**Background**

Libraries and school technology clubs want a small walking robot that beginners can build, drive and repair. It is a tabletop six-legged walker dressed as a rhinoceros beetle, horn included, and steered from a phone. It walks on dry, level indoor tables among books and pencils, and it will bump into them. A small workshop that does laser cutting and hobby printing will make 50 a year.

**Goals**

- Walk forward and turn on command from a phone, with no cable.
- Cross 1 m of table within 60 s and turn half round within 30 s.
- Step over a pencil 8 mm thick.
- Walk for one hour on a charge.
- Stand on all six feet with the power off, and then bear a steady press of 10 N anywhere on the supported line of its back.
- Let a club member replace any motor, the controller or the radio with small hand tools. The covers must come off whole.

**Constraints**

- It runs on the clubs' rechargeable AAA cells (NiMH, 10.3 mm diameter, 44.3 mm long, 1.2 V, 800 mAh). These are charged in the clubs' own chargers and must be changed without tools.
- It is stored standing in a crate that measures 350 x 180 x 120 mm inside, with its legs in whatever position they stopped.
- Mass with cells: 200 g at most.
- A jammed leg or a cell put in backwards must not overheat the wiring or the cells.
- The workshop keeps structural sheet in 2 and 3 mm only and has no moulds. One person assembles with hand tools.

# The design

## What 200 g and a pencil ask of the legs

I take the mass at its limit, 200 g or 1.96 N. A foot that lifts must rise well over 8 mm. The walker must also stand unpowered, so its rest pose has all six feet down. The 10 N press is five times the weight, so it sizes the legs and the covers' supports. Walking sizes the motors.

## How few motors can walk and steer

| Layout | Result |
|---|---|
| Two motors in every leg | 12 micro servos at 9.4 g are 113 g. Four cells and their box add 71 g, which leaves 16 g for all the rest. |
| Two motors: one rocks the middle legs, one swings front and rear through a rod | Saves 9 g, but the rod runs where the battery wants to be, and the two pairs can no longer return one after the other to steer. |
| **Three motors, each turning one rigid left-and-right pair of legs** | No knees and no links. Steering is a matter of timing. |

I take the third. The middle pair rocks ±12° about a fore-and-aft axis 49 mm above the floor. One middle foot presses down about 13 mm and lifts both outer feet on its side by about 13 mm. The outer pairs then swing ±20° about upright axes 90 mm apart, and the two grounded outer feet push the body forward. The middle pair rocks over and the outer pairs swing back.

The grounded feet travel 2 x 60.5 x sin 20° = 41 mm. The body pivots about the planted middle foot, 54 mm from the centreline and 115 mm from the outer feet. The centreline therefore gains 41 x 54/115 = 19 mm a stroke, about 39 mm a cycle of 1.3 s.

## Torque at the three axes

Each joint is a 9 g servo, 0.05 N m steady and 0.15 N m at its peak.

- **Rocking, 200 g:** one middle foot carries half the weight at 65 mm: 0.98 x 0.065 = 0.064 N m. Sliding at a friction of 0.4 adds 0.98 x 0.4 x 0.049 = 0.019. The total of 0.083 N m is 55% of the peak, but over the steady figure. Holding the pose during the swing takes 0.98 x 0.054 = 0.053 N m, still just over it; at the estimated 180 g that falls to 0.048. Over a whole cycle the mean is (0.5 x 0.083 + 0.8 x 0.053)/1.3 = 0.065 N m, or 0.058 at 180 g. An hour of that overloads this servo, so a stronger one must take its place.
- **Swinging, 200 g:** a quarter of the weight drags at 74 mm: 0.49 x 0.4 x 0.074 = 0.015 N m.
- **Speed:** 40° in 0.4 s is 100°/s, against 500°/s unloaded.

The servo's own plastic bush carries the whole leg load. A separate bearing would add parts at every axis, so I accept the wear.

## Shafts down, battery between the legs

With their shafts up, the swing servos would put the legs 53 mm above the floor, among the boards and covers. With their shafts down, through windows in the deck, the legs' top face lies at 25.5 mm and the feet stay short.

Three cells give 3.6 V, too little for these servos; four give 4.8 V. A covered box of 62 x 49 x 15 mm fits under the deck between the swing axes. At 20° the front legs clear its corner by 2.5 mm, and at 25° almost nothing is left, so the firmware must hold the swing to 20°. The box hangs on 3 mm foam tape, so that its lid slides out under the rear legs. The gap there is 1.7 mm, less than the 2 mm head of an M2 screw, so the heads are sunk into the legs.

The rocking servo stands on end in a plywood cradle on the deck. A yoke takes both its ears, 27.8 mm apart, so peak torque puts 0.15/0.0278 = 5.4 N on each screw.

## Legs under a 10 N press

Each leg pair is a 3 mm and a 2 mm layer glued together. The inner layer takes the screws and the outer one hides their heads. The outer pairs' bars are 15 mm wide. If the whole 10 N comes down over the rear pair, it bears 11 N with half the weight. At rest the pair stands 13° askew, so one foot takes 58% of that, 6.4 N:

- bending across the hub's 4.6 mm hole: 6.4 x 60.5/(13.15 x 5²/6) = 7.1 MPa
- twist, with the foot 42.5 mm from the swing axis: 6.4 x 42.5 = 272 N mm, or 272/(0.267 x 15 x 5²) = 2.7 MPa of shear

The bending is modest beside the 30 MPa or more that breaks birch plywood. The shear sets the width: plywood's layers can part at about 3 MPa, and a bar 4.5 mm wide would see over 12. The extra width lies on the side away from the box; twist tests on glued samples must still confirm it. The same 11 N, 42.5 mm from the swing axis, also bends the servo's plastic output shaft, 4.3 mm thick at the root of its spline: 468/(π x 4.3³/32) = 60 MPa, where acetal yields at about 60. The swing servos therefore need metal output shafts. These two are the structure's weak spots.

The front cover rests on a rail that reaches 46 mm ahead of its post's centre. With 10 N on its tip, the 10 x 3 mm post sees 10 x 46/50 = 9 MPa.

## Pieces, materials and processes

Fifty a year pays for no tools, so every piece made here comes from flat sheet or a printer.

| Pieces | Material | Process and what it asks |
|---|---|---|
| Deck, cradle, masts, radio bracket, feet, horn stalk with its strips and keeper | 3 mm birch plywood | Laser. Flat outlines; slots 0.25 mm larger than their tabs |
| Three leg pairs | 3 mm and 2 mm birch plywood | Laser, glued in two layers |
| Front and rear shells, top horn, horn blade | 0.3 mm card | Cut flat, then curled over a form. Single-curved bends only |
| Yoke, servo plates, mast sockets, cap, post, button, blade clip, contact guards | PLA | Printed, each with a flat face to lie on |
| Controller board | FR4, 1.6 mm | Etched and soldered |
| Servos, battery box, fuse, cells, Bluetooth module, plugs, screws | bought | |

Card gives the beetle its bulk for a few grams. Printed covers would need long prints and weigh more.

## Jams, reversed cells and wires

In a plain box, one reversed cell lowers the supply to 2.4 V, but the other three also charge it, and a full one can overheat. Each flat contact therefore carries a printed guard 0.5 mm thick, with a 5 mm slot open toward the lid. A cell's button stands 1.2 mm proud and reaches the contact through the slot; a reversed cell's flat end stays 0.5 mm away, and the circuit is broken. A resettable fuse that trips at 1.5 A deals with shorts beyond it and, with a diode on the board, with a reversed supply should guards be missing. On the board it would leave the leads from the box unguarded, so it sits in the box, soldered to the back of the plus contact and 1 mm clear of the wall, because it gets hot when it trips. It cannot see a jam, because one stalled servo draws only about 0.63 A. Each servo therefore returns through its own 0.1 Ω shunt. The controller cuts the servo supply when one servo has drawn over 0.45 A for 0.5 s, or all together over 0.9 A for 0.1 s.

All three servo cases are fixed to the frame, so no wire crosses a joint. The radio's wires and the middle and rear servos' leads run forward in one tape wrap. Every lead ends in a keyed plug, and no two plugs on one wing of the board are alike.

## Assembly and getting back in

1. Glue the cradle, mast sockets and radio bracket into the deck.
2. Screw in the swing servos and bolt on the board. Open the battery box at its seam, solder in the fuse and close it. Tape on the box, glue the guards to its flat contacts, load the cells and plug in.
3. With the servos powered and centred, push on the outer leg pairs. The 21-tooth spline and double arm bring each within 4.3°; a stored trim takes out the rest.
4. Build servo, yoke and middle legs on the bench, lower them into the cradle and screw them to the far cheek.
5. Fit the cap, post, masts, radio and horn. Try it walking, then glue the shells to their masts.

Each shell lifts off with its mast after one M2 screw. Each outer leg pair comes off by one screw, reached through a hole in its hub. The front mast's socket blocks that way to the middle pair, so it lifts out with its servo and yoke, after two screws, once both shells and the cap are off and the leads above it are unplugged.

## Check against the brief

| Target | Verdict |
|---|---|
| Phone control, walking and turning | To be tested; the firmware is still to be written |
| 1 m in 60 s | To be tested; 26 cycles x 1.3 s = 34 s without slip |
| Half turn in 30 s | To be tested; at an estimated 18° a cycle of 1.7 s, 17 s |
| 8 mm pencil | To be tested; by geometry the feet lift about 13 mm, and the lowest point of the body, the switch, is 15 mm up |
| One hour | Not met as drawn: an hour's walk overloads the rocking servo. The cells last 800 mAh/0.55 A = 87 min, to be reworked for the stronger servo and tested |
| Stands unpowered | Met on six feet only from the rest pose; switched off in mid-step, it stands on three, which stays open. The firmware must take up the rest pose at every stop and start, and the switch must leave it time to do so, unless the clubs agree to stop it first |
| 10 N on the back | Not met as drawn: the swing servos' output shafts reach their yield. With metal ones, twist in the outer legs decides, to be tested. The rear rail ends 4 mm ahead of the line between the rear feet, so a press on its tip cannot tip the beetle. A rail 15 mm longer would end 10 mm behind that line: 10 x 10 = 100 N mm there is two thirds of the 150 N mm that the weight holds down (1.8 N x 85 mm). The short rail leaves more of the tail to the card alone |
| Crate 350 x 180 x 120 mm | Met: about 310 long and 99 high standing, some 106 high if stopped in mid-step; the legs reach at most 79 to either side |
| 200 g | About 180 g by estimate with the present servos; to be reckoned again with the new ones, and weighed |
| AAA cells, no tools | Met; sliding lid underneath |
| Jam and reversed cell | To be tested, with a leg held and with a cell reversed in each place. Jam protection depends on the firmware |
| Repair with hand tools | Met only with spares that have their plugs and sockets fitted; the middle and rear servos and the radio's wires need the tape unwound, and the radio peels off foam tape |
| 50 a year, no moulds, 2 and 3 mm sheet | Met |

## What holds up its release

The new servos come first, then the firmware, with its rest pose, swing limit and current limits. Then a finished beetle must take the 10 N press along its back, a held leg and a reversed cell before any go out to the clubs.

design.py (build123d, millimetres) builds the pieces and their assembly, and ends with product, the parts list, where each made piece names the folder of its shop programs. Its other words: bodies: what moves as one, the first standing still; joins: how the copies of a body hold; joints: a tree, each at 0 in the pose drawn; holds_by: the pair that keeps a setting, or hand, or load; cables: drawn only; order: each copy with the way it comes from, and how far; show: about six seconds of the product at work; comes_out: pulls right out; in_place: wound, tied or threaded where it sits; yearly: how many are made in a year; spec: the ratings, loads, sizes and flows of such a product; drives: what moves each axis; balances: it walks, flies, swims or balances. Part 1 of 2:

FILE: design.py
"""Beetle walker: three rigid leg pairs on three micro servos, a plywood frame and card shells. The horn points to -x."""
import functools
import math
from collections import namedtuple

from build123d import *


# Stock and fits
PLY = 3  # frame, feet, horn stalk and each leg pair's inner layer
FACING = 2
CARD = 0.3
PLAY = 0.25  # a tab in its slot
PRINT_FIT, SLIDING_FIT = 0.2, 0.4  # printed pieces: glued, and lifting out
LEAD_IN = 0.4  # chamfer on tabs, tenons and pockets
M2_HOLE, M2_WIDE_HOLE, M2_HEAD_HOLE = 2.2, 2.4, 4.6
NUT_AF, NUT_H = 4, 2.2  # M2 nylon-insert nut; the screws also pass through one that is 2.8 high
PILOT, PILOT_RIM = 1.6, 3  # for 2 mm tapping screws in plastic; from its centre to the end of a boss
INSERT_D, INSERT_L = 3, 4  # M2 heat-set insert
STANDING = (Align.CENTER, Align.CENTER, Align.MIN)

# 9 g micro servo: the ears' underside lies on z = 0, the output is on the z axis, the lead leaves at +x
SERVO_L, SERVO_W = 22.8, 12.2
SERVO_UP, SERVO_DOWN, SERVO_SEAMS = 6.8, 15.9, (3.6, -10.2)
SERVO_AXIS = 6.1  # from the lead's end of the case
SERVO_MID = SERVO_AXIS - SERVO_L / 2
EARS, EAR_T, EAR_PITCH, EAR_HOLE = 32.3, 2.5, 27.8, 2
EAR_HOLES = (SERVO_MID - EAR_PITCH / 2, SERVO_MID + EAR_PITCH / 2)
COLLAR_D, COLLAR_H, GEAR_COVER_D = 11.6, 4, 5.6
SPLINE_D, SPLINE_H, SPLINE_TEETH, SPLINE_SUNK = 4.8, 3, 21, 2
SPLINE_TOP, SPLINE_BORE = SERVO_UP + COLLAR_H + SPLINE_H, 4.5
LEAD_Z, LEAD_SUNK, WIRE = 4 - SERVO_DOWN, 1.5, 1.1
SERVO_FIT = 0.4  # window or pocket over the case
ARM_HUB_D, ARM_HUB_H, ARM_T, ARM_REACH, ARM_TIP_D = 7.2, 3.7, 1.5, 16, 4  # double arm
ARM_FACE = SPLINE_TOP + 1.2
ARM_SCREW_R, ARM_SPARE_R = 9, (5.5, 12, 14)

# Deck
DECK_Z = 38  # top face
DECK_L, DECK_W = 144, 48
WAIST_FRONT, WAIST_REAR, WAIST_W = -10, 23.5, 24  # cut away under the middle legs
FAR_WAIST_REAR = 7  # the far side stays wide under the far cheek
TONGUE_L, TONGUE_W = 15, 18  # carries the rear mast
LEAD_NOTCH_X, LEAD_NOTCH_D = -52, 6  # for the battery leads

# Axes
FRONT_X, REAR_X = -42, 48
FRONT_POSE, REAR_POSE = -8.5, -13  # from square to the body
SWING, ROCK = 20, 12
ROCK_X = 17  # underside of the rocking servo's ears
SHELF_Z = 43  # top face
ROCK_Z = SHELF_Z + SERVO_AXIS
SWING_Z = DECK_Z + EAR_T

# Outer legs, from the swing axis: x away from the body, y across
LEG_TOP = SWING_Z - ARM_FACE
BAR_BACK, BAR_FRONT = -2.25, 12.75  # wide on the side away from the battery box, against twist
HUB_W, HUB_Y, HUB_END = 10, 11.5, 15.5
KNEE_IN, KNEE_BACK, KNEE_TIP = 46, 44.5, (-4, 49)
FOOT_Y, PAD_W = 60.5, 11.6
FRONT_PAD, REAR_PAD = (24, 43), (28, 49)
SHIN_LAP, SHIN_HEEL, TOE = 5, 1, 6.5  # where the shin meets the pad; the foot from the pad's end
FOOT_W, HALVING = 7.4, 10
SHOULDER, SHOULDER_H = 0.8, 4  # under the pad
SPIKE_POINT, SPIKE_TIP = 7, 0.8
KEY_LIFT, KEY_TAPER, KEY_END_W = 5, 4, 5.8

# Middle legs
THIGH_W, SHIN_W, SHIN_LEAN = 6, 5.2, 26.5
MIDDLE_FOOT_Y, SOLE, TOE_RISE = 65, 1, 5

# Cradle of the rocking servo
CHEEK_X, CHEEK_L, CHEEK_H = 21.5, 26, 9.5
CHEEK_TAB, CHEEK_TAB_PITCH = 6, 14
CHEEK_Y = (SERVO_W + SERVO_FIT + PLY) / 2
SHELF_X, SHELF_TAB = 20.5, 10
SHELF_FRONT, SHELF_REAR = -3.2, 7  # between the cheeks, clear of the ear and the lead
HEAD_NOTCH = 2.6  # in the shelf, for the head of the lower ear's screw

# Yoke of the rocking servo and the far cheek that it is screwed to: x from the ears' underside, z from the deck
YOKE_T, YOKE_BOSS_L, YOKE_RIM = 6, 6, 2  # back plate; the bosses along their screws, and above the upper one
YOKE_Y = SERVO_W / 2 + PRINT_FIT
YOKE_FRONT, YOKE_REAR = -EAR_T - YOKE_BOSS_L, 10
YOKE_KNEE, YOKE_SHOULDER, YOKE_NECK, YOKE_SLOPE = 12, 21, 25, 4.4
YOKE_EARS = [ROCK_Z - DECK_Z - x for x in EAR_HOLES]  # upper, lower
YOKE_SCREWS = [(-4.5, 8.5), (6, 17)]
FAR_CHEEK_Y, FAR_CHEEK_CREST = YOKE_Y + YOKE_T + PLY / 2, 2
FAR_TAB_X, FAR_TAB = 22.5, 6  # the shelf's tab in it; this x is from the deck's middle

# Plate under each swing servo, in the servo's frame: it takes both ear screws, and its end stops the battery box
PLATE_W, PLATE_T, PLATE_BOSS_H, BOX_STOP = 18, 2, 7, 13.5

# Servo cap, post and button
CAP_WALL, CAP_SKIRT, CAP_H, CAP_R = 1.6, 2.2, 7.6, 0.8
CAP_X, CAP_Z = ROCK_X + (SERVO_DOWN - SERVO_UP) / 2, SHELF_Z + SERVO_L - CAP_SKIRT
HEAD_ROOM = 2.2  # in the cap, for the head of the upper ear's screw
POST_W, POST_X, POST_SUNK, POST_FLARE = 3, 26.8, 4, 1.2
POST_Z, POST_AT = CAP_Z + CAP_H - POST_SUNK, 12.5  # its foot; its place along the rear shell's crown
SEAT_L, SEAT_H, SEAT_RIM, PIN_W, PIN_H = 9, 5, 1.2, 2.4, 1.8
PIN_SLOT = (PIN_W + PRINT_FIT, POST_W + PRINT_FIT)
BUTTON_D, BUTTON_H, BUTTON_RIM = 8, 3, 0.8

# Horn stalk: "along" and "above" are measured from the top edge of its rising arm, at the elbow
ELBOW, STALK_RISE = (-102.5, 31.5), 53
STALK_W, ARM_W, STALK_REACH = 7, 5, 41
BRIDLE, JAW_OUT, JAW_IN, JAW_H = 3, 5, 7.5, 6  # joint with the deck
STEP_AT, CLIP_T = 30, 1.2
STEP = CLIP_T + CARD
STRIP_FROM, STRIP_W = -6.5, 3.2
KEEPER_FROM, KEEPER_W = 21.5, 3.3
CLIP_W, CLIP_BAR, CLIP_STEM_W = 25, 3, 9
RIB_T, RIB_H, RIB_L = 1.4, 1.6, 9
RIB_Y = (PLY + RIB_T) / 2 + PLAY

# Card: half of each blank as (along the crown, across); bends as (start on the blank, heading, angle, inside radius), down is negative
FRONT_SHELL_AT, FRONT_SHELL_PITCH = (-89.3, 71), 19
FRONT_SHELL = [(0, 0), (-10, 9), (-11, 32), (61, 62), (76, 46.5), (70, 38), (78.5, 38), (76, 15), (85.5, 0)]
FRONT_CURL = [((0, 2), 0, -11, 15), ((0, 7), 8.5, -31, 22), ((0, 32), 0, -42, 25)]
REAR_SHELL_AT, REAR_SHELL_PITCH = (15, 97.5), -15
REAR_SHELL = [(0, 0), (-5, 19.5), (3, 28), (-6, 37.5), (-6, 58), (-1, 59), (10.5, 52), (24, 58.5), (68.5, 48), (85.5, 57.5), (140, 30), (140, 0)]
TAIL_R, REAR_TAPER = 36, -1.3
REAR_CURL = [((0, 4), REAR_TAPER, -40, 36), ((0, 30), REAR_TAPER, -18, 58)]
TOP_HORN_AT, TOP_HORN_PITCH = (20.5, 14), -11.5  # its tip, over the front shell's crown
TOP_HORN = [(0, 0), (0, 0.4), (19, 10), (42, 17.5), (43, 0)]
CREASE_R = 1
RIDGE = ((0, 0.5), 0, -50, CREASE_R)
BLADE_L, BLADE_ROOT_W, BLADE_TAB_L, BLADE_TAB_W = 31, 22, 10.5, 11
BLADE = [(0, 0), (-10, 7.5), (6, 18), (5.5, 20), (-7, 24.5), (0, 29), (11, 24), (21, 20), (BLADE_L, BLADE_ROOT_W / 2)]  # four prongs
BLADE_CURL = [((0, 0.6), 21, 26, 15)]
BLADE_CREASE = ((BLADE_L, 0), -90, -18, 2)

# Masts under the shells, each screwed into a socket so that it lifts out with its shell: foot's middle, and the stretch of the crown that the rail carries
MAST_W, MAST_SCREW_H, MAST_FIT, RAIL_H = 10, 6, 0.3, 5
FRONT_MAST_X, FRONT_RAIL, FRONT_GUSSET = -14.5, (30, 83), 8
REAR_MAST_X, REAR_RAIL = 78, (52, 75)  # ends ahead of the rear feet, so that a press on it cannot tip the beetle
SOCKET_H, SOCKET_WALL, SOCKET_BOSS = 12, 1.6, 5
SPIGOT, SPIGOT_Y = (11, 7), -1

# Bluetooth module and its bracket
RADIO_AT, RADIO_TILT = (107, 24), 43  # middle of the antenna's end
CARRIER, MODULE = (37, 16, 1.2), (27, 13, 0.8)
RADIO_CHIPS = [(12, 6, 6), (21, 8, 6)]  # along, length, width
RADIO_PARTS = [(6.8, -3.5), (6.8, -1.5), (6.8, 2.5)]  # chip parts behind the antenna
EDGE_PADS, EDGE_PAD_PITCH, EDGE_PAD_D = 13, 1.5, 0.8  # half holes along the module's sides
RADIO_PINS_AT = 35  # the carrier's four holes
ANTENNA_W, ANTENNA_L, ANTENNA_TRACK, ANTENNA_LEGS = 11.2, 3.6, 0.6, 8
BRACKET_X, BRACKET_Y, BRACKET_FOOT, BRACKET_TAB = 64, -19.5, 14, 8
RADIO_TAPE_AT, RADIO_TAPE = 26, (14, 12, 1)

BOARD_FRONT, BOARD_REAR, BOARD_W, BOARD_T, BOARD_R = -28.5, 20, 47, 1.6, 1.5
BOARD_GAP_W, BOARD_GAP_END = 15, 11.5  # round the front servo
WING_Y = (BOARD_W + BOARD_GAP_W) / 4
BOARD_HOLES = [(x, y) for x in (-23.5, 8.5) for y in (-WING_Y, WING_Y)]
SPACER_D, SPACER_H = 4, 2
BOARD_Z = DECK_Z + SPACER_H

# Keyed JST sockets and plugs: a square pin, the sprung contact that grips it, its hole in the board
Series = namedtuple("Series", "pitch end depth offset height wall floor mated pin grip hole")
XH = Series(pitch=2.5, end=2.45, depth=5.75, offset=-0.525, height=7, wall=0.8, floor=2, mated=9.8, pin=0.64, grip=0.6, hole=1)
PH = Series(pitch=2, end=1.95, depth=4.5, offset=-0.55, height=6, wall=0.5, floor=1.5, mated=8, pin=0.5, grip=0.46, hole=0.75)
PIN_TAIL, SIDE_PIN_BACK, SIDE_FOOT, CLIPPED = 2.6, 2.2, 4.5, 0.6
SOCKETS = {"battery": ((-17.8, WING_Y), XH, 2), "radio": ((-11, WING_Y), XH, 4),
           "front": ((1.9, -WING_Y), XH, 3), "middle": ((2, WING_Y), PH, 3), "rear": ((-4.2, WING_Y), XH, 3)}  # place, series, ways

# Battery box: its back lies on z = 0, the lid slides off toward -x, the leads leave at +x
BOX_L, BOX_W, BOX_H, BOX_SEAM = 62, 49, 15, 4
BOX_X = FRONT_X + BOX_STOP + BOX_L / 2  # against the front servo's plate
BOX_WALL, BOX_SIDE, LID_T, SWITCH_ROOM = 1.6, 2.2, 1.8, 12
DIVIDER_L, DIVIDER_T, DIVIDER_H = 30, 0.5, 8  # between the cells
BOX_TAPE = (50, 22, 3)  # thick enough for the lid to slide off under the rear legs
BOX_LEAD_Y, BOX_LEAD_Z, BOX_WIRE, BOX_LEAD_PITCH = 18.5, 4, 1.3, 2
KNOB, KNOB_TRAVEL = (3.4, 4.8, 3.4), 3
CELL_D, CELL_L, CELL_PITCH, CONTACT_T, CONTACT_W = 10.3, 44.3, 11.1, 0.3, 8  # IEC AAA
CELL_BAY = (BOX_WALL - BOX_L / 2, BOX_L / 2 - SWITCH_ROOM - BOX_WALL)
CELL_Z = BOX_WALL + CELL_D / 2
CELL_SPRING = CELL_BAY[1] - CELL_BAY[0] - CELL_L - 2 * CONTACT_T
GUARD_T, GUARD_SLOT = 0.5, 5  # thinner than a cell's button is high, and wider than the button
FUSE, FUSE_PAD, FUSE_LEG = (4.5, 3.2, 0.8), 1.5, BOX_WALL + 1  # size 1812; from its middle to each end's solder; clear of the wall
FUSE_AT = (CELL_BAY[1] + FUSE_LEG, 1.5 * CELL_PITCH - FUSE_PAD, CELL_Z)  # behind the plus contact
SWITCH_X, SLIDER_Z = (BOX_L - SWITCH_ROOM) / 2, BOX_H - KNOB[2] / 2 - CONTACT_T
TAG_Y, TAG_Z, TAG_W, BOX_BEND_R = (-KNOB_TRAVEL, 0), 11, 1.2, 4  # the switch's two tags, bridged when it is on, and the bends of their wires

# Taped loom on the far side
WRAP_AT, WRAP_R, WRAP_ARC, WRAP_D, WRAP_T = (7, WING_Y, 78), 90, 22, 11, 0.6
WRAP_TURNS, WRAP_SKEW, WRAP_SEAM = 4, 15, 0.15
LOOM_PITCH = 2.6

# Ways of the leads
BEND_R, TIGHT_R, DROP_R = 6, 3.75, 11
FRONT_LEAD_X, FRONT_LEAD_Z = -29, 71  # where each rises, and how high it crosses
MIDDLE_LEAD_X, MIDDLE_LEAD_Y, MIDDLE_LEAD_Z, UNDER_SERVO_Z = 36.6, -2.6, 63, 39.1
REAR_LEAD_X, REAR_LEAD_Z = 39, 60
MIDDLE_LOOP_X, REAR_LOOP_X, RADIO_LOOP_X, RADIO_LEAD_OUT = 54, 59, 55, 14  # where each turns forward into the tape
BATTERY_LEAD_X, BATTERY_LEAD_Y, BATTERY_LEAD_Z = -40, 25, 60


def sin(angle):
    return math.sin(math.radians(angle))


def cos(angle):
    return math.cos(math.radians(angle))


def tan(angle):
    return math.tan(math.radians(angle))


def anticlockwise(points):
    area = sum(a[0] * b[1] - a[1] * b[0] for a, b in zip(points, points[1:] + points[:1]))
    return points if area > 0 else points[::-1]


def both_sides(half):
    """An outline from its half on the +y side."""
    return anticlockwise(half + [(x, -y) for x, y in half[::-1] if y])


def pitched(at, pitch):
    """A frame on the centre plane whose x axis rises toward the tail."""
    return Pos(at[0], 0, at[1]) * Rot(0, -pitch, 0)


def side_view(frame, x, z, origin=(0, 0)):
    """A point of that frame's XZ plane, seen from the near side."""
    p = (frame * Pos(x, 0, z)).position
    return (p.X - origin[0], p.Z - origin[1])


def upright(x, y, z):
    """Stands a plywood piece fore and aft, centred on y."""
    return Pos(x, y, z) * Rot(90, 0, 0) * Pos(0, 0, -PLY / 2)


def row(count, pitch):
    return [(k - (count - 1) / 2) * pitch for k in range(count)]


# ---------------------------------------------------------------- curling card


def allowance(bend):
    return math.radians(abs(bend[2])) * (bend[3] + CARD / 2)


def bend_centre(bend):
    return bend[3] + CARD if bend[2] > 0 else -bend[3]


def swung(bend, share):
    """Turns about the bend's axis by a share of its angle, in the frame of the line where it starts."""
    return Pos(0, 0, bend_centre(bend)) * Rot(bend[2] * share, 0, 0) * Pos(0, 0, -bend_centre(bend))


def beyond(bends):
    """Where the card that lies past these bends ends up."""
    frame = Location()
    for bend in bends:
        line = Location(bend[0], bend[1])
        frame = frame * line * swung(bend, 1) * Pos(0, -allowance(bend)) * line.inverse()
    return frame


def other_side(bends):
    return [((x, -y), 180 - heading, angle, radius) for (x, y), heading, angle, radius in bends]


def strip_of(bend, start, end):
    return Location(bend[0], bend[1]) * Face.make_rect(800, end - start).moved(Pos(0, (start + end) / 2))


def wrapped(zone, bend):
    """Lays a flat zone of the blank round the bend's drum."""
    line, radius, angle = Location(bend[0], bend[1]), abs(bend_centre(bend)), abs(bend[2])
    drum = Face.revolve(swung(bend, -0.1) * Edge.make_line((-400, 0), (400, 0)), 1.2 * angle, Axis((0, 0, bend_centre(bend)), (bend[2], 0, 0)))
    rim = []
    for edge in (line.inverse() * zone).outer_wire().edges():
        points = [Vector(p.X, radius * sin(angle * (p.Y / allowance(bend) - 0.5)), -0.7 * radius) for p in (edge @ (k / 8) for k in range(9))]
        along_drum = max(abs(p.Y - points[0].Y) for p in points) < 1e-6
        rim.append(Edge.make_line(points[0], points[-1]) if along_drum else Edge.make_spline(points))
    cutter = swung(bend, 0.5) * Solid.extrude(Face(Wire(rim)), (0, 0, 1.4 * radius))
    return [line * face for face in (drum & cutter).faces()]


def curled(blank, flaps):
    """The underside of a blank after bending. Each flap is a list of bends from the middle outward; what lies left of a bend's heading moves."""
    base, faces = blank, []
    for flap in flaps:
        rest, base = base & strip_of(flap[0], 0, 400), base - strip_of(flap[0], 0, 400)
        for k, bend in enumerate(flap):
            flats = (rest & strip_of(bend, -400, 0)).faces() if k else []
            rounds = [face for zone in (rest & strip_of(bend, 0, allowance(bend))).faces() for face in wrapped(zone, bend)]
            faces += [beyond(flap[:k]) * face for face in (*flats, *rounds)]
            rest = rest & strip_of(bend, allowance(bend), 400)
        faces += [beyond(flap) * face for face in rest.faces()]
    return Shell([*base.faces(), *faces])


def card_piece(blank, flaps):
    sheet = Solid.thicken(curled(blank, flaps), CARD)
    with BuildPart() as piece:
        add(sheet)
    return piece.part


# ---------------------------------------------------------------- frames

FRONT_SERVO = Pos(FRONT_X, 0, SWING_Z) * Rot(180, 0, 0)
REAR_SERVO = Pos(REAR_X, 0, SWING_Z) * Rot(0, 180, 0)
ROCK_SERVO = Plane((ROCK_X, 0, ROCK_Z), x_dir=(0, 0, -1), z_dir=(-1, 0, 0)).location
FRONT_PAIR = Pos(FRONT_X, 0, 0) * Rot(0, 0, FRONT_POSE + 180)
REAR_PAIR = Pos(REAR_X, 0, 0) * Rot(0, 0, REAR_POSE)
FRONT_HUB, REAR_HUB = (pair * Pos(0, 0, SWING_Z) * Rot(180, 0, 0) for pair in (FRONT_PAIR, REAR_PAIR))
FRONT_CROWN = pitched(FRONT_SHELL_AT, FRONT_SHELL_PITCH)
REAR_CROWN = pitched(REAR_SHELL_AT, REAR_SHELL_PITCH)
RIDGE_LINE = pitched(TOP_HORN_AT, TOP_HORN_PITCH)
STALK = pitched(ELBOW, -STALK_RISE) * Rot(0, 0, 180)
BLADE_ROOT = BLADE_CREASE[0][0] + allowance(BLADE_CREASE)
BLADE_PLACE = STALK * Pos(STALK_REACH, 0, -CARD) * Rot(0, 0, 180) * Pos(-BLADE_ROOT, 0) * beyond([BLADE_CREASE]).inverse()
RADIO = Plane((RADIO_AT[0], BRACKET_Y - PLY / 2 - RADIO_TAPE[2], RADIO_AT[1]), x_dir=(-cos(RADIO_TILT), 0, sin(RADIO_TILT)), z_dir=(0, -1, 0)).location
RADIO_PINS = RADIO * Plane((RADIO_PINS_AT + SIDE_PIN_BACK, 0, CARRIER[2] + XH.depth / 2 - XH.offset), x_dir=(0, 1, 0), z_dir=(1, 0, 0)).location
YOKE = Pos(ROCK_X, 0, DECK_Z)
BOARD = Pos(FRONT_X, 0, BOARD_Z)
BOX = Pos(BOX_X, 0, DECK_Z - PLY - BOX_TAPE[2]) * Rot(0, 180, 0)


def on_board(at, turn=0):
    return BOARD * Pos(*at, BOARD_T) * Rot(0, 0, turn)


def socket_place(name):
    return on_board(SOCKETS[name][0], 90)


# ---------------------------------------------------------------- plywood frame


def tab_outline(width):
    """Reaches down through the deck."""
    side = [(width / 2 - LEAD_IN, -PLY), (width / 2, LEAD_IN - PLY), (width / 2, PLY)]
    return side + [(-x, y) for x, y in side[::-1]]


def make_deck():
    with BuildPart() as deck:
        with BuildSketch():
            Rectangle(DECK_L, DECK_W)
            with Locations(((DECK_L + TONGUE_L) / 2, 0)):
                Rectangle(TONGUE_L, TONGUE_W)
            for y, rear in zip(row(2, DECK_W), (WAIST_REAR, FAR_WAIST_REAR)):
                with Locations(((WAIST_FRONT + rear) / 2, y)):
                    Rectangle(rear - WAIST_FRONT, DECK_W - WAIST_W, mode=Mode.SUBTRACT)
            with Locations((FRONT_X + SERVO_MID, 0), (REAR_X - SERVO_MID, 0)):
                Rectangle(SERVO_L + SERVO_FIT, SERVO_W + SERVO_FIT, mode=Mode.SUBTRACT)  # windows for the swing servos
            with Locations(*[(x, 0) for ear in EAR_HOLES for x in (FRONT_X + ear, REAR_X - ear)], *[(FRONT_X + x, y) for x, y in BOARD_HOLES]):
                Circle(M2_HOLE / 2, mode=Mode.SUBTRACT)
            with Locations((CHEEK_X, -CHEEK_Y), (CHEEK_X, FAR_CHEEK_Y)):
                with GridLocations(CHEEK_TAB_PITCH, 0, 2, 1):
                    Rectangle(CHEEK_TAB + PLAY, PLY + PLAY, mode=Mode.SUBTRACT)
            with Locations((FRONT_MAST_X, SPIGOT_Y), (REAR_MAST_X, SPIGOT_Y)):
                Rectangle(SPIGOT[0] + PLAY, SPIGOT[1] + PLAY, mode=Mode.SUBTRACT)  # for the masts' sockets
            with Locations((BRACKET_X, BRACKET_Y)):
                Rectangle(BRACKET_TAB + PLAY, PLY + PLAY, mode=Mode.SUBTRACT)
            with Locations((-DECK_L / 2, 0)):
                Rectangle(2 * BRIDLE, PLY + PLAY, mode=Mode.SUBTRACT)
            with Locations((LEAD_NOTCH_X, DECK_W / 2)):
                Circle(LEAD_NOTCH_D / 2, mode=Mode.SUBTRACT)
        extrude(amount=PLY)
    return deck.part


def make_cheek():
    with BuildPart() as cheek:
        with BuildSketch():
            Rectangle(CHEEK_L, CHEEK_H, align=(Align.CENTER, Align.MIN))
            with GridLocations(CHEEK_TAB_PITCH, 0, 2, 1):
                Polygon(*tab_outline(CHEEK_TAB), align=None)
            with Locations((SHELF_X - CHEEK_X, SHELF_Z - DECK_Z)):
                Rectangle(SHELF_TAB + PLAY, PLY + PLAY, align=(Align.CENTER, Align.MAX), mode=Mode.SUBTRACT)  # its top edge sets the shelf's height
        extrude(amount=PLY)
    return cheek.part


def make_far_cheek():
    front, rear = (CHEEK_X - ROCK_X + x for x in row(2, CHEEK_L))
    with BuildPart() as cheek:  # the yoke is screwed to its inner face
        with BuildSketch():
            Polygon((front, 0), (rear, 0), (rear, CHEEK_H), (YOKE_REAR, YOKE_SHOULDER), (FAR_CHEEK_CREST, YOKE_SHOULDER), (front, YOKE_KNEE), align=None)
            with Locations(*[(CHEEK_X - ROCK_X + x, 0) for x in row(2, CHEEK_TAB_PITCH)]):
                Polygon(*tab_outline(CHEEK_TAB), align=None)
            with Locations((FAR_TAB_X - ROCK_X, SHELF_Z - DECK_Z)):
                Rectangle(FAR_TAB + PLAY, PLY + PLAY, align=(Align.CENTER, Align.MAX), mode=Mode.SUBTRACT)
            with Locations(*YOKE_SCREWS):
                Circle(M2_WIDE_HOLE / 2, mode=Mode.SUBTRACT)
        extrude(amount=PLY)
    return cheek.part


def make_shelf():
    near, far = PLY / 2 - CHEEK_Y, FAR_CHEEK_Y - PLY / 2
    with BuildPart() as shelf:
        with BuildSketch() as outline:
            with Locations((SHELF_FRONT, near)):
                Rectangle(SHELF_REAR - SHELF_FRONT, far - near, align=Align.MIN)
            with Locations((0, -CHEEK_Y)):
                Rectangle(SHELF_TAB, PLY)
            with Locations((FAR_TAB_X - SHELF_X, FAR_CHEEK_Y)):
                Rectangle(FAR_TAB, PLY)
            rows = outline.vertices().group_by(Axis.Y)
            chamfer(rows[0] + rows[-1], LEAD_IN)
            with Locations((SHELF_FRONT, 0)):
                Rectangle(HEAD_NOTCH, M2_HEAD_HOLE, align=(Align.MIN, Align.CENTER), mode=Mode.SUBTRACT)
        extrude(amount=PLY)
    return shelf.part


def mast(x, crown, pitch, rail, gusset=0):
    origin, half = (x, DECK_Z), MAST_W / 2
    corners = [side_view(crown, along, depth, origin) for along, depth in ((rail[0], 0), (rail[1], 0), (rail[1], -RAIL_H), (rail[0], -RAIL_H))]
    tip = corners[3]
    head = [(side, tip[1] + (side - tip[0]) * tan(pitch) + LEAD_IN) for side in (half, -half)]
    with BuildPart() as piece:
        with BuildSketch() as outline:
            Polygon((-half, 0), (half, 0), *head, align=None)
            chamfer(outline.vertices().group_by(Axis.Y)[0], LEAD_IN)
            Polygon(*anticlockwise(corners), align=None)
            if gusset:
                Polygon(tip, (-half, head[1][1] - gusset), head[1], align=None)
            with Locations((0, MAST_SCREW_H)):
                Circle(M2_WIDE_HOLE / 2, mode=Mode.SUBTRACT)
        extrude(amount=PLY)
    return piece.part


def make_front_mast():
    return mast(FRONT_MAST_X, FRONT_CROWN, FRONT_SHELL_PITCH, FRONT_RAIL, FRONT_GUSSET)


def make_rear_mast():
    return mast(REAR_MAST_X, REAR_CROWN, REAR_SHELL_PITCH, REAR_RAIL)


def make_radio_bracket():
    origin, face = (BRACKET_X, DECK_Z), RADIO * Rot(90, 0, 0)
    start, end, side = RADIO_TAPE_AT - RADIO_TAPE[0] / 2, RADIO_TAPE_AT + RADIO_TAPE[0] / 2, CARRIER[1] / 2
    pad = [side_view(face, along, across, origin) for along, across in ((start, -side), (start, side), (end, side))]
    heel = (pad[0][0] + pad[0][1] / tan(RADIO_TILT), 0)
    with BuildPart() as bracket:
        with BuildSketch():
            Polygon((-BRACKET_FOOT / 2, 0), heel, *pad, (-BRACKET_FOOT / 2, BRACKET_TAB), align=None)
            Polygon(*tab_outline(BRACKET_TAB), align=None)
        extrude(amount=PLY)
    return bracket.part


# ---------------------------------------------------------------- printed fittings


def make_servo_yoke():
    """Takes both ears of the rocking servo on the bench; servo, yoke and middle legs then drop into the cradle as one."""
    upper, lower = YOKE_EARS
    case_foot = SHELF_Z - DECK_Z
    top, over_shelf = upper + YOKE_RIM, case_foot + PLAY
    with BuildPart() as yoke:
        with BuildSketch(Plane.XZ.offset(-YOKE_Y)):
            Polygon((YOKE_FRONT, PLAY), (0, PLAY), (0, over_shelf), (YOKE_REAR, over_shelf), (YOKE_REAR, YOKE_SHOULDER), (YOKE_BOSS_L, YOKE_NECK),
                    (YOKE_BOSS_L, top), (0, top), (0, YOKE_NECK), (YOKE_FRONT, YOKE_KNEE), align=None)
            with Locations(*YOKE_SCREWS):
                Circle(PILOT / 2, mode=Mode.SUBTRACT)
        extrude(amount=-YOKE_T)
        chamfer(yoke.edges().group_by(Axis.Z)[-1].sort_by(Axis.Y)[-1], YOKE_SLOPE)
        with BuildSketch(Plane.XZ.offset(-YOKE_Y)):  # ahead of the lower ear, across to the near cheek
            with Locations((YOKE_FRONT, PLAY)):
                Rectangle(YOKE_BOSS_L, case_foot - PRINT_FIT - PLAY, align=Align.MIN)
        extrude(amount=YOKE_Y + SERVO_W / 2)
        chamfer(yoke.faces(Select.LAST).sort_by(Axis.Y)[0].edges(), LEAD_IN)
        with BuildSketch(Plane.XZ.offset(-YOKE_Y)):  # behind the upper ear, inside the cap
            with Locations((0, top)):
                Rectangle(YOKE_BOSS_L, top - case_foot - SERVO_L - PRINT_FIT, align=(Align.MIN, Align.MAX))
        extrude(amount=YOKE_Y + PILOT_RIM)
        chamfer(yoke.faces(Select.LAST).sort_by(Axis.Y)[0].edges(), LEAD_IN)
        with BuildSketch(Plane.YZ):
            with Locations((0, upper), (0, lower)):  # the 9 g servo's ear holes
                Circle(PILOT / 2)
        extrude(amount=-YOKE_FRONT, both=True, mode=Mode.SUBTRACT)
    return yoke.part


def make_servo_plate():
    """Goes round a swing servo under the deck, so that the deck is clamped between it and the servo's ears."""
    tail, window = EAR_HOLES[0] - PILOT_RIM, (SERVO_L + SERVO_FIT, SERVO_W + SERVO_FIT)
    side = PLATE_W / 2
    with BuildPart() as plate:
        with BuildSketch():
            Polygon(*both_sides([(tail, PILOT_RIM), (tail + PILOT_RIM, side), (BOX_STOP, side)]), align=None)
        extrude(amount=PLATE_T)
        with BuildSketch():
            Polygon(*both_sides([(tail, PILOT_RIM), (SERVO_AXIS, PILOT_RIM), (BOX_STOP - PLATE_T, side), (BOX_STOP, side)]), align=None)
        extrude(amount=PLATE_BOSS_H)
        chamfer(plate.edges().group_by(Axis.Z)[-1].sort_by(Axis.X)[-1], LEAD_IN)
        with BuildSketch():
            with Locations((SERVO_MID, 0)):
                Rectangle(*window)  # the 9 g servo's case
        extrude(amount=PLATE_BOSS_H, mode=Mode.SUBTRACT)
        chamfer(plate.faces().sort_by(Axis.Z)[0].inner_wires()[0].edges(), LEAD_IN)
        with Locations(*[(x, 0, PLATE_BOSS_H) for x in EAR_HOLES]):
            Hole(PILOT / 2)
    return plate.part


def make_mast_socket():
    """Glued in the deck. The mast stands in it by itself; the screw's head passes the far wall and draws the mast against the near one."""
    pocket, bearing = (MAST_W + MAST_FIT, PLY + MAST_FIT), -PLY / 2
    with BuildPart() as socket:
        with BuildSketch():
            with Locations((0, bearing - SOCKET_BOSS)):
                Rectangle(pocket[0] + 2 * SOCKET_WALL, SOCKET_BOSS + pocket[1] + SOCKET_WALL, align=(Align.CENTER, Align.MIN))
        extrude(amount=SOCKET_H)
        with BuildSketch():
            with Locations((0, bearing)):
                Rectangle(*pocket, align=(Align.CENTER, Align.MIN))
        extrude(amount=SOCKET_H, mode=Mode.SUBTRACT)
        chamfer(socket.faces().sort_by(Axis.Z)[-1].inner_wires()[0].edges(), LEAD_IN)
        with BuildSketch():
            with Locations((0, SPIGOT_Y)):
                Rectangle(*SPIGOT)
        extrude(amount=-PLY)
        chamfer(socket.faces().sort_by(Axis.Z)[0].edges(), LEAD_IN)
        for diameter, way in ((INSERT_D, 1), (M2_HEAD_HOLE, -1)):
            with BuildSketch(Plane.XZ):
                with Locations((0, MAST_SCREW_H)):
                    Circle(diameter / 2)
            extrude(amount=way * (PLY + SOCKET_BOSS), mode=Mode.SUBTRACT)
    return socket.part


# ---------------------------------------------------------------- legs


def leg_layer(half, thickness, screw_hole, foot_x=None):
    """One layer of a leg pair. The inner layer takes the screws; the outer one sinks their heads."""
    with BuildPart() as layer:
        with BuildSketch():
            Polygon(*both_sides(half), align=None)
            Circle(M2_HEAD_HOLE / 2, mode=Mode.SUBTRACT)
            with GridLocations(0, 2 * ARM_SCREW_R, 1, 2):
                Circle(screw_hole / 2, mode=Mode.SUBTRACT)
            if foot_x:
                with Locations(*[Location((foot_x, y), turn) for y in (-FOOT_Y, FOOT_Y) for turn in (0, 90)]):
                    Rectangle(FOOT_W + PLAY, PLY + PLAY, mode=Mode.SUBTRACT)
        extrude(amount=thickness)
    return layer.part


def swing_layer(pad, thickness, screw_hole):
    heel, toe = pad
    inner, outer = FOOT_Y - PAD_W / 2, FOOT_Y + PAD_W / 2
    half = [(BAR_FRONT, KNEE_IN), (heel + SHIN_LAP, inner), (toe, inner), (toe, outer), (heel, outer),
            (heel, FOOT_Y - SHIN_HEEL), KNEE_TIP, (BAR_BACK, KNEE_BACK), (BAR_BACK, HUB_END), (-HUB_W / 2, HUB_Y)]
    return leg_layer(half, thickness, screw_hole, toe - TOE)


def rocking_layer(thickness, screw_hole):
    """Drawn from the rocking axis, with x toward the floor."""
    under, top = HUB_W / 2, HUB_W / 2 - THIGH_W

    def shin(x, side):
        return (x, MIDDLE_FOOT_Y - (ROCK_Z - x) * tan(SHIN_LEAN) + side * SHIN_W / cos(SHIN_LEAN))

    half = [shin(under, 0), shin(ROCK_Z, 0), (ROCK_Z, MIDDLE_FOOT_Y + SOLE), shin(ROCK_Z - TOE_RISE, 1), shin(top, 1), (top, HUB_END), (-HUB_W / 2, HUB_Y)]
    return leg_layer(half, thickness, screw_hole)


def make_front_legs_inner():
    return swing_layer(FRONT_PAD, PLY, M2_HOLE)


def make_front_legs_outer():
    return swing_layer(FRONT_PAD, FACING, M2_HEAD_HOLE)


def make_rear_legs_inner():
    return swing_layer(REAR_PAD, PLY, M2_HOLE)


def make_rear_legs_outer():
    return swing_layer(REAR_PAD, FACING, M2_HEAD_HOLE)


def make_middle_legs_inner():
    return rocking_layer(PLY, M2_HOLE)


def make_middle_legs_outer():
    return rocking_layer(FACING, M2_HEAD_HOLE)


def foot_plate(end, taper, end_w, slot_end):
    """A tenon through the pad, shoulders under it, and a halving slot for the other plate."""
    pad, half = LEG_TOP - PLY - FACING, FOOT_W / 2
    side = [(end_w / 2, end), (half, end + taper), (half, pad - SHOULDER_H), (half + SHOULDER, pad), (half, pad), (half, LEG_TOP - LEAD_IN), (half - LEAD_IN, LEG_TOP)]
    with BuildPart() as plate:
        with BuildSketch():
            Polygon(*side, *[(-x, y) for x, y in side[::-1]], align=None)
            with Locations((0, LEG_TOP - HALVING)):
                Rectangle(PLY + PLAY, LEG_TOP, align=(Align.CENTER, slot_end), mode=Mode.SUBTRACT)
        extrude(amount=PLY)
    return plate.part


def make_foot_spike():
    return foot_plate(0, SPIKE_POINT, SPIKE_TIP, Align.MIN)


def make_foot_key():
    return foot_plate(KEY_LIFT, KEY_TAPER, KEY_END_W, Align.MAX)


# ---------------------------------------------------------------- horn


def make_horn_stalk():
    edge, deck = -DECK_L / 2 - ELBOW[0], DECK_Z - ELBOW[1]
    knuckle = (ARM_W * cos(STALK_RISE) - STALK_W) / sin(STALK_RISE)
    arm = [side_view(STALK, along, above, ELBOW) for along, above in ((0, 0), (STEP_AT, 0), (STEP_AT, -STEP), (STALK_REACH, -STEP), (STALK_REACH, -ARM_W), (knuckle, -ARM_W))]
    root = [(edge, -STALK_W), (edge + JAW_IN, deck - PLY - JAW_H), (edge + JAW_IN, deck + JAW_H), (edge, deck + JAW_H), (edge - JAW_OUT, 0)]
    with BuildPart() as stalk:
        with BuildSketch() as outline:
            Polygon(*arm, *root, align=None)
            with Locations((edge + BRIDLE, deck - PLY / 2)):
                Rectangle(JAW_IN, PLY + PLAY, align=(Align.MIN, Align.CENTER), mode=Mode.SUBTRACT)
            chamfer(outline.vertices().group_by(Axis.X)[-1].sort_by(Axis.Y)[1:3], LEAD_IN)
        extrude(amount=PLY)
    return stalk.part


def strip(length, width):
    with BuildPart() as piece:
        with BuildSketch():
            Rectangle(length, width, align=Align.MIN)
        extrude(amount=PLY)
    return piece.part


def make_stalk_strip():
    return strip(STEP_AT - STRIP_FROM, STRIP_W)


def make_blade_keeper():
    return strip(STALK_REACH - KEEPER_FROM, KEEPER_W)


def make_blade_clip():
    """Lies in the stalk's step under the blade's tab; its ribs stand through the tab and flank the keeper."""
    length = STALK_REACH - STEP_AT
    with BuildPart() as clip:
        with BuildSketch():
            Polygon(*both_sides([(0, CLIP_STEM_W / 2), (length - CLIP_BAR, CLIP_W / 2), (length, CLIP_W / 2)]), align=None)
        extrude(amount=CLIP_T)
        with BuildSketch(Plane.XY.offset(CLIP_T)):
            with Locations((RIB_L / 2, -RIB_Y), (RIB_L / 2, RIB_Y)):
                Rectangle(RIB_L, RIB_T)
        extrude(amount=RIB_H)
    return clip.part


def horn_blade_blank():
    end = BLADE_ROOT + BLADE_TAB_L
    with BuildSketch() as blank:
        Polygon(*both_sides(BLADE + [(end, BLADE_TAB_W / 2)]), align=None)
        with Locations((end, -RIB_Y), (end, RIB_Y)):
            Rectangle(2 * (RIB_L + PLAY - (STALK_REACH - STEP_AT - BLADE_TAB_L)), RIB_T + 2 * PLAY, mode=Mode.SUBTRACT)
    return blank.sketch, [BLADE_CURL, other_side(BLADE_CURL), [BLADE_CREASE]]


def make_horn_blade():
    return card_piece(*horn_blade_blank())


# ---------------------------------------------------------------- shells


def front_shell_blank():
    with BuildSketch() as blank:
        Polygon(*both_sides(FRONT_SHELL), align=None)
    return blank.sketch, [FRONT_CURL, other_side(FRONT_CURL)]


def make_front_shell():
    return card_piece(*front_shell_blank())


def rear_shell_blank():
    with BuildSketch() as blank:
        Polygon(*both_sides(REAR_SHELL[:-1]), align=None)
        fillet(blank.vertices().group_by(Axis.X)[-1], TAIL_R)
        with Locations((POST_AT, 0)):
            Rectangle(*PIN_SLOT, mode=Mode.SUBTRACT)
    return blank.sketch, [REAR_CURL, other_side(REAR_CURL)]


def make_rear_shell():
    return card_piece(*rear_shell_blank())


def top_horn_blank():
    """A ridge and two wings; each wing is creased where it meets the front shell, so that its corner lies flat there."""
    shell = Plane((RIDGE_LINE * beyond([RIDGE])).inverse() * beyond(FRONT_CURL[:1]) * Pos(0, 0, CARD))
    angle = shell.z_dir.get_angle(Vector(0, 0, 1))
    outward = -Vector(shell.z_dir.X, shell.z_dir.Y).normalized()
    start = outward * (-shell.origin.dot(shell.z_dir) / sin(angle) - (CREASE_R + CARD) * tan(angle / 2))
    wing = [RIDGE, ((start.X, start.Y), math.degrees(math.atan2(outward.Y, outward.X)) - 90, angle, CREASE_R)]
    with BuildSketch() as blank:
        Polygon(*both_sides(TOP_HORN[1:]), align=None)
    return blank.sketch, [wing, other_side(wing)]


def make_top_horn():
    return card_piece(*top_horn_blank())


def make_servo_cap():
    pocket = (SERVO_UP + SERVO_DOWN + SERVO_FIT, SERVO_W + SERVO_FIT)
    with BuildPart() as cap:
        with BuildSketch():
            RectangleRounded(pocket[0] + 2 * CAP_WALL, pocket[1] + 2 * CAP_WALL, CAP_R)
        extrude(amount=CAP_H)
        chamfer(cap.edges().group_by(Axis.Z)[-1], LEAD_IN)
        with BuildSketch():
            Rectangle(*pocket)  # over the end of the 9 g servo's case
        extrude(amount=CAP_SKIRT, mode=Mode.SUBTRACT)
        chamfer(cap.faces().sort_by(Axis.Z)[0].inner_wires()[0].edges(), LEAD_IN)
        with BuildSketch():
            with Locations((ROCK_X - EAR_T / 2 - CAP_X, 0)):
                Rectangle(EAR_T + SERVO_FIT, pocket[1])  # its upper ear
        extrude(amount=CAP_H, mode=Mode.SUBTRACT)
        with BuildSketch():  # room for the yoke's upper boss and for its screw's head
            with Locations((ROCK_X - PRINT_FIT - CAP_X, -PILOT_RIM - PRINT_FIT)):
                Rectangle(YOKE_BOSS_L + 2 * PRINT_FIT, pocket[1], align=Align.MIN)
            with Locations((ROCK_X - EAR_T - CAP_X, 0)):
                Rectangle(HEAD_ROOM, M2_HEAD_HOLE, align=(Align.MAX, Align.CENTER))
        extrude(amount=DECK_Z + YOKE_EARS[0] + YOKE_RIM + PRINT_FIT - CAP_Z, mode=Mode.SUBTRACT)
        with BuildSketch(Plane.XY.offset(CAP_H)):
            with Locations((POST_X - CAP_X, 0)):
                Rectangle(POST_W + SLIDING_FIT, POST_W + SLIDING_FIT)
        extrude(amount=-POST_SUNK - PRINT_FIT, mode=Mode.SUBTRACT)
    return cap.part


def make_shell_post():
    """Slides into the cap's socket, and its flared foot keeps the cap on. Its head carries the rear shell; the pin passes through the card into the button."""
    origin, seat = (POST_X, POST_Z), REAR_CROWN * Pos(POST_AT, 0, 0)
    head = [(SEAT_L / 2, -SEAT_RIM), (SEAT_L / 2, 0), (PIN_W / 2, 0), (PIN_W / 2, PIN_H - LEAD_IN), (PIN_W / 2 - LEAD_IN, PIN_H)]
    neck = side_view(seat, 0, 0, origin)[1] - SEAT_H
    stem = [(POST_W / 2 - LEAD_IN, 0), (POST_W / 2, LEAD_IN), (POST_W / 2, POST_SUNK),
            (POST_W / 2 + POST_FLARE, POST_SUNK), (POST_W / 2 + POST_FLARE, POST_SUNK + SEAT_RIM / 2), (POST_W / 2, POST_SUNK + 2 * POST_FLARE), (POST_W / 2, neck)]
    outline = stem + [side_view(seat, x, z, origin) for x, z in head + [(-x, z) for x, z in head[::-1]]] + [(-x, z) for x, z in stem[::-1]]
    with BuildPart() as post:
        with BuildSketch():
            Polygon(*outline, align=None)
        extrude(amount=POST_W)
    return post.part


def make_shell_button():
    with BuildPart() as button:
        with BuildSketch(Plane.XZ):
            with BuildLine():
                Polyline((0, BUTTON_H), (0, 0), (BUTTON_D / 2, 0), (BUTTON_D / 2, BUTTON_RIM))
                TangentArc((0, BUTTON_H), (BUTTON_D / 2, BUTTON_RIM), tangent=(1, 0))
            make_face()
        revolve(axis=Axis.Z)
        with BuildSketch():
            Rectangle(*PIN_SLOT)
        extrude(amount=PIN_H - CARD + PRINT_FIT / 2, mode=Mode.SUBTRACT)
    return button.part


# ---------------------------------------------------------------- controller board


def make_controller_board():
    with BuildPart() as board:
        with BuildSketch() as outline:
            with Locations((BOARD_FRONT, 0)):
                Rectangle(BOARD_REAR - BOARD_FRONT, BOARD_W, align=(Align.MIN, Align.CENTER))
                Rectangle(BOARD_GAP_END - BOARD_FRONT, BOARD_GAP_W, align=(Align.MIN, Align.CENTER), mode=Mode.SUBTRACT)
            fillet(outline.vertices(), BOARD_R)
            with Locations(*BOARD_HOLES):
                Circle(M2_HOLE / 2, mode=Mode.SUBTRACT)
            for at, series, ways in SOCKETS.values():
                with Locations(at):
                    with GridLocations(0, series.pitch, 1, ways):
                        Circle(series.hole / 2, mode=Mode.SUBTRACT)
        extrude(amount=BOARD_T)
    return board.part


# ---------------------------------------------------------------- bought parts


def make_servo_case():
    with BuildPart() as case:
        with Locations((SERVO_MID, 0, -SERVO_DOWN)):
            Box(SERVO_L, SERVO_W, SERVO_UP + SERVO_DOWN, align=STANDING)
        fillet(case.edges().filter_by(Axis.Z), 0.6)
        with BuildSketch(*[Plane.XY.offset(z) for z in SERVO_SEAMS]):  # seams between gear cover, body and floor
            with Locations((SERVO_MID, 0)):
                Rectangle(SERVO_L + 1, SERVO_W + 1)
                Rectangle(SERVO_L - 0.5, SERVO_W - 0.5, mode=Mode.SUBTRACT)
        extrude(amount=0.25, mode=Mode.SUBTRACT)
        with BuildSketch():
            with Locations((SERVO_MID, 0)):
                RectangleRounded(EARS, SERVO_W, 1)
            with Locations(*[(x, 0) for x in EAR_HOLES]):
                Circle(EAR_HOLE / 2, mode=Mode.SUBTRACT)
        extrude(amount=EAR_T)
        with BuildSketch(Plane.XY.offset(SERVO_UP)):
            Circle(COLLAR_D / 2)
            with Locations((-COLLAR_D / 2 - 0.8, 0)):
                Circle(GEAR_COVER_D / 2)
        extrude(amount=COLLAR_H)
        with Locations((0, 0, SERVO_UP + COLLAR_H - SPLINE_SUNK)):
            Cylinder(SPLINE_D / 2 + 0.05, SPLINE_SUNK, align=STANDING, mode=Mode.SUBTRACT)
        with Locations((SERVO_AXIS, 0, LEAD_Z)):
            Box(2 * LEAD_SUNK, 3 * WIRE + 0.6, WIRE + 0.6, mode=Mode.SUBTRACT)  # where the lead comes out
    return case.part


def spline_section():
    corners = [(SPLINE_D / 2 - 0.25 * (k % 2), 180 * k / SPLINE_TEETH) for k in range(2 * SPLINE_TEETH)]
    return [(r * cos(a), r * sin(a)) for r, a in corners]


def make_servo_output():
    with BuildPart() as output:
        with Locations((0, 0, SPLINE_TOP - SPLINE_H - SPLINE_SUNK)):
            Cylinder(SPLINE_D / 2, SPLINE_SUNK + 0.4, align=STANDING)
        with BuildSketch(Plane.XY.offset(SPLINE_TOP)):
            Polygon(*spline_section(), align=None)
        extrude(amount=-SPLINE_H)
        with Locations((0, 0, SPLINE_TOP)):
            Hole(PILOT / 2, SPLINE_BORE)
    return output.part


def make_servo_arm():
    with BuildPart() as arm:
        with Locations((0, 0, ARM_FACE - ARM_HUB_H)):
            Cylinder(ARM_HUB_D / 2, ARM_HUB_H, align=STANDING)
        with BuildSketch(Plane.XY.offset(ARM_FACE)):
            tip = ARM_REACH - ARM_TIP_D / 2
            Polygon(*both_sides([(3, 0), (ARM_TIP_D / 2, tip), (-ARM_TIP_D / 2, tip), (-3, 0)]), align=None)
            with Locations((0, -tip), (0, tip)):
                Circle(ARM_TIP_D / 2)
            with Locations((0, -ARM_SCREW_R), (0, ARM_SCREW_R)):
                Circle(M2_HOLE / 2, mode=Mode.SUBTRACT)
            with Locations(*[(0, side * r) for r in ARM_SPARE_R for side in (-1, 1)]):
                Circle(0.5, mode=Mode.SUBTRACT)
        extrude(amount=-ARM_T)
        with BuildSketch(Plane.XY.offset(SPLINE_TOP)):
            Polygon(*spline_section(), align=None)
        extrude(amount=-SPLINE_H, mode=Mode.SUBTRACT)
        with Locations((0, 0, ARM_FACE)):
            Hole(M2_HOLE / 2)
    return arm.part


@functools.cache
def make_screw(length):
    with BuildPart() as screw:  # ISO 4762 M2
        Cylinder(1.9, 2, align=STANDING)
        with Locations((0, 0, -length)):
            Cylinder(1, length, align=STANDING)
        ends = screw.edges().group_by(Axis.Z)
        chamfer(ends[0] + ends[-1], 0.2)
        with BuildSketch(Plane.XY.offset(2)):
            RegularPolygon(0.75, 6, major_radius=False)
        extrude(amount=-1.1, mode=Mode.SUBTRACT)
    return screw.part


@functools.cache
def make_tapping_screw(length):
    with BuildPart() as screw:  # 2 mm, pan head with a cross recess
        with BuildSketch(Plane.XZ):
            Polygon((0, -length), (0.2, -length), (1, 1.6 - length), (1, 0), (1.9, 0), (1.9, 0.95), (1.3, 1.65), (0, 1.65), align=None)
        revolve(axis=Axis.Z)
        with BuildSketch(Plane.XY.offset(1.65)):
            Rectangle(2, 0.5)
            Rectangle(0.5, 2)
        extrude(amount=-0.9, mode=Mode.SUBTRACT)
    return screw.part


def make_insert():
    with BuildPart() as insert:
        with BuildSketch():
            Circle(INSERT_D / 2)
            Circle(1, mode=Mode.SUBTRACT)
        extrude(amount=-INSERT_L)
    return insert.part


def make_nut():
    with BuildPart() as nut:  # ISO 10511 M2
        with BuildSketch():
            RegularPolygon(NUT_AF / 2, 6, major_radius=False)
        extrude(amount=1.6)
        Cylinder(1.9, NUT_H, align=STANDING)
        chamfer(nut.edges().group_by(Axis.Z)[-1], 0.3)
        Hole(1)
    return nut.part


def make_spacer():
    with BuildPart() as spacer:
        with BuildSketch():
            Circle(SPACER_D / 2)
            Circle(M2_HOLE / 2, mode=Mode.SUBTRACT)
        extrude(amount=SPACER_H)
    return spacer.part


def make_foam_tape(size):
    with BuildPart() as tape:
        Box(*size, align=STANDING)
    return tape.part

def jst_cavity(series, ways):
    """Section of the plug, with the two ribs that key it."""
    span = (ways - 1) * series.pitch
    with BuildSketch(Plane.XY.offset(series.floor)) as section:
        with Locations((0, series.offset)):
            Rectangle(span + 2 * (series.end - series.wall), series.depth - 2 * series.wall)
        with Locations(*[(x, series.offset + series.depth / 2) for x in row(2, span + 1)]):
            Rectangle(1, 2 * series.wall, align=(Align.CENTER, Align.MAX))
    return section.sketch


def make_jst_socket(series, ways, side_entry=False):
    """A side-entry socket lies on its -y wall; its pins turn down behind it, between two feet."""
    cavity, length = jst_cavity(series, ways), (ways - 1) * series.pitch + 2 * series.end
    tail, seat = SIDE_PIN_BACK + series.pin / 2 if side_entry else PIN_TAIL, series.offset - series.depth / 2
    with BuildPart() as socket:
        with Locations((0, series.offset)):
            Box(length, series.depth, series.height, align=STANDING)
        extrude(cavity, amount=series.height, mode=Mode.SUBTRACT)
        with Locations(*[(x, 0, -tail) for x in row(ways, series.pitch)]):
            Box(series.pin, series.pin, tail + series.height - 0.5, align=STANDING)
            if side_entry:
                Box(series.pin, CARRIER[2] + CLIPPED - seat, series.pin, align=(Align.CENTER, Align.MAX, Align.MIN))
        if side_entry:
            with Locations(*[(x, seat, 0) for x in row(2, length - series.wall)]):
                Box(series.wall, series.depth / 2, SIDE_FOOT, align=(Align.CENTER, Align.MIN, Align.MAX))
    return socket.part


@functools.cache
def make_jst_plug(series, ways):
    section = jst_cavity(series, ways)
    with BuildPart() as plug:
        extrude(section, amount=series.mated - series.floor)
        with Locations(*[(x, 0, 0) for x in row(ways, series.pitch)]):
            Box(series.grip, series.grip, series.height, align=STANDING, mode=Mode.SUBTRACT)
    return plug.part


def make_radio_carrier():
    with BuildPart() as carrier:
        Box(*CARRIER, align=(Align.MIN, Align.CENTER, Align.MIN))
        with Locations(*[(RADIO_PINS_AT, y, CARRIER[2]) for y in row(4, XH.pitch)]):
            Hole(XH.hole / 2)
    return carrier.part


def make_radio_module():
    with BuildPart() as module:
        Box(*MODULE, align=(Align.MIN, Align.CENTER, Align.MIN))
        for along, length, width in RADIO_CHIPS:
            with Locations((along, 0, MODULE[2])):
                Box(length, width, 0.9, align=STANDING)
        with Locations(*[(*at, MODULE[2]) for at in RADIO_PARTS]):
            Box(1.6, 0.8, 0.5, align=STANDING)
        with Locations((MODULE[0] - (EDGE_PADS + 1) * EDGE_PAD_PITCH / 2, 0, MODULE[2])):
            with GridLocations(EDGE_PAD_PITCH, MODULE[1], EDGE_PADS, 2):
                Hole(EDGE_PAD_D / 2)
    return module.part


def make_radio_antenna():
    step = (ANTENNA_W - ANTENNA_TRACK) / (ANTENNA_LEGS - 1)
    with BuildPart() as antenna:
        with BuildSketch():
            with GridLocations(0, step, 1, ANTENNA_LEGS):
                Rectangle(ANTENNA_L, ANTENNA_TRACK)
            with Locations(*[((-1) ** k * (ANTENNA_L - ANTENNA_TRACK) / 2, y) for k, y in enumerate(row(ANTENNA_LEGS - 1, step))]):
                Rectangle(ANTENNA_TRACK, step)
        extrude(amount=0.1)
    return antenna.part


def lid_section(play):
    half = BOX_W / 2 - play
    with BuildSketch(Plane.YZ.offset(-BOX_L / 2)) as dovetail:
        Polygon((half - 1, BOX_H - LID_T), (half - 2, BOX_H), (2 - half, BOX_H), (1 - half, BOX_H - LID_T), align=None)
    return dovetail.sketch


def make_battery_box():
    track = lid_section(0)
    with BuildPart() as case:
        Box(BOX_L, BOX_W, BOX_H, align=STANDING)
        fillet(case.edges().filter_by(Axis.Z), 1.5)
        fillet(case.faces().sort_by(Axis.Z)[0].edges(), 0.8)
        with BuildSketch(Plane.XY.offset(BOX_SEAM)):  # the seam round its sides
            Rectangle(BOX_L + 1, BOX_W + 1)
            RectangleRounded(BOX_L - 0.4, BOX_W - 0.4, 1.3, mode=Mode.SUBTRACT)
        extrude(amount=0.3, mode=Mode.SUBTRACT)
        with Locations((sum(CELL_BAY) / 2, 0, BOX_WALL)):
            Box(CELL_BAY[1] - CELL_BAY[0], BOX_W - 2 * BOX_SIDE, BOX_H, align=STANDING, mode=Mode.SUBTRACT)
        with Locations((sum(CELL_BAY) / 2, 0, BOX_WALL)):
            with GridLocations(0, CELL_PITCH, 1, 5):
                Box(DIVIDER_L, DIVIDER_T, DIVIDER_H, align=STANDING)
        extrude(track, amount=BOX_L - SWITCH_ROOM, mode=Mode.SUBTRACT)
        with Locations((SWITCH_X, 0, SLIDER_Z)):
            Box(KNOB[0] + 0.2, KNOB[1] + KNOB_TRAVEL, KNOB[2], align=STANDING, mode=Mode.SUBTRACT)  # the switch's slot
        with Locations(*[(SWITCH_X, y, TAG_Z) for y in TAG_Y]):
            Box(TAG_W, TAG_W, SLIDER_Z - TAG_Z, align=STANDING, mode=Mode.SUBTRACT)
        with Locations((SWITCH_X - BOX_WALL / 2, 0, BOX_WALL)):
            Box(SWITCH_ROOM - BOX_WALL, BOX_W - 2 * BOX_SIDE, TAG_Z - BOX_WALL, align=STANDING, mode=Mode.SUBTRACT)
        with Locations((BOX_L / 2, BOX_LEAD_Y, BOX_LEAD_Z)):
            Box(2 * BOX_SIDE, 2 * BOX_LEAD_PITCH, BOX_LEAD_PITCH, mode=Mode.SUBTRACT)  # where the leads come out
        with Locations((CELL_BAY[1], 1.5 * CELL_PITCH, CELL_Z), (CELL_BAY[1], -1.5 * CELL_PITCH, BOX_LEAD_Z)):
            Box(2 * BOX_SIDE, BOX_LEAD_PITCH, BOX_LEAD_PITCH, mode=Mode.SUBTRACT)  # to the backs of the end contacts
    return case.part


def make_battery_lid():
    section = lid_section(0.1)
    with BuildPart() as lid:
        extrude(section, amount=BOX_L - SWITCH_ROOM)
        with Locations((10 - BOX_L / 2, 0, BOX_H)):
            with GridLocations(2, 0, 5, 1):
                Box(0.8, 20, 1, mode=Mode.SUBTRACT)  # grip for the thumb
    return lid.part


def make_switch_knob():
    with BuildPart() as knob:
        Box(*KNOB)
        with Locations((0, 0, KNOB[2] / 2)):
            Box(KNOB[0], 1, 1.2, mode=Mode.SUBTRACT)
    return knob.part


def make_switch_slider():
    with BuildPart() as slider:
        Box(KNOB[0], KNOB[1], CONTACT_T, align=STANDING)
    return slider.part


def make_switch_tag():
    with BuildPart() as tag:
        Box(TAG_W, TAG_W, SLIDER_Z - TAG_Z, align=STANDING)
    return tag.part


def make_contact(cells, spring):
    span = (cells - 1) * CELL_PITCH
    with BuildPart() as contact:
        Box(CONTACT_W, CONTACT_W + span, CONTACT_T, align=STANDING)
        if spring:
            with Locations((0, span / 2, CONTACT_T)):
                Cone(3.5, 2.2, CELL_SPRING, align=STANDING)
                Cone(3, 1.7, CELL_SPRING, align=STANDING, mode=Mode.SUBTRACT)
    return contact.part


def make_contact_guard():
    """Keeps a reversed cell's flat end off the contact; a button slides into its slot from the lid's side."""
    with BuildPart() as guard:
        with BuildSketch():
            Rectangle(CONTACT_W, CONTACT_W)
            with Locations((-GUARD_SLOT / 2, 0)):
                Rectangle(CONTACT_W, GUARD_SLOT, align=(Align.MIN, Align.CENTER), mode=Mode.SUBTRACT)
        extrude(amount=GUARD_T)
    return guard.part


def make_fuse():
    """Its leg, a clipping of tinned wire, reaches the plus contact through the box's inner wall."""
    length, width, thickness = FUSE
    with BuildPart() as fuse:
        Box(width, length, thickness, align=STANDING)
        with Locations((0, FUSE_PAD, 0)):
            Box(WIRE, WIRE, FUSE_LEG, align=(Align.CENTER, Align.CENTER, Align.MAX))
    return fuse.part


def make_cell():
    with BuildPart() as cell:
        Cylinder(CELL_D / 2, CELL_L - 1.2, align=STANDING)
        chamfer(cell.edges().filter_by(GeomType.CIRCLE), 0.4)
        Cylinder(1.85, CELL_L, align=STANDING)
    return cell.part
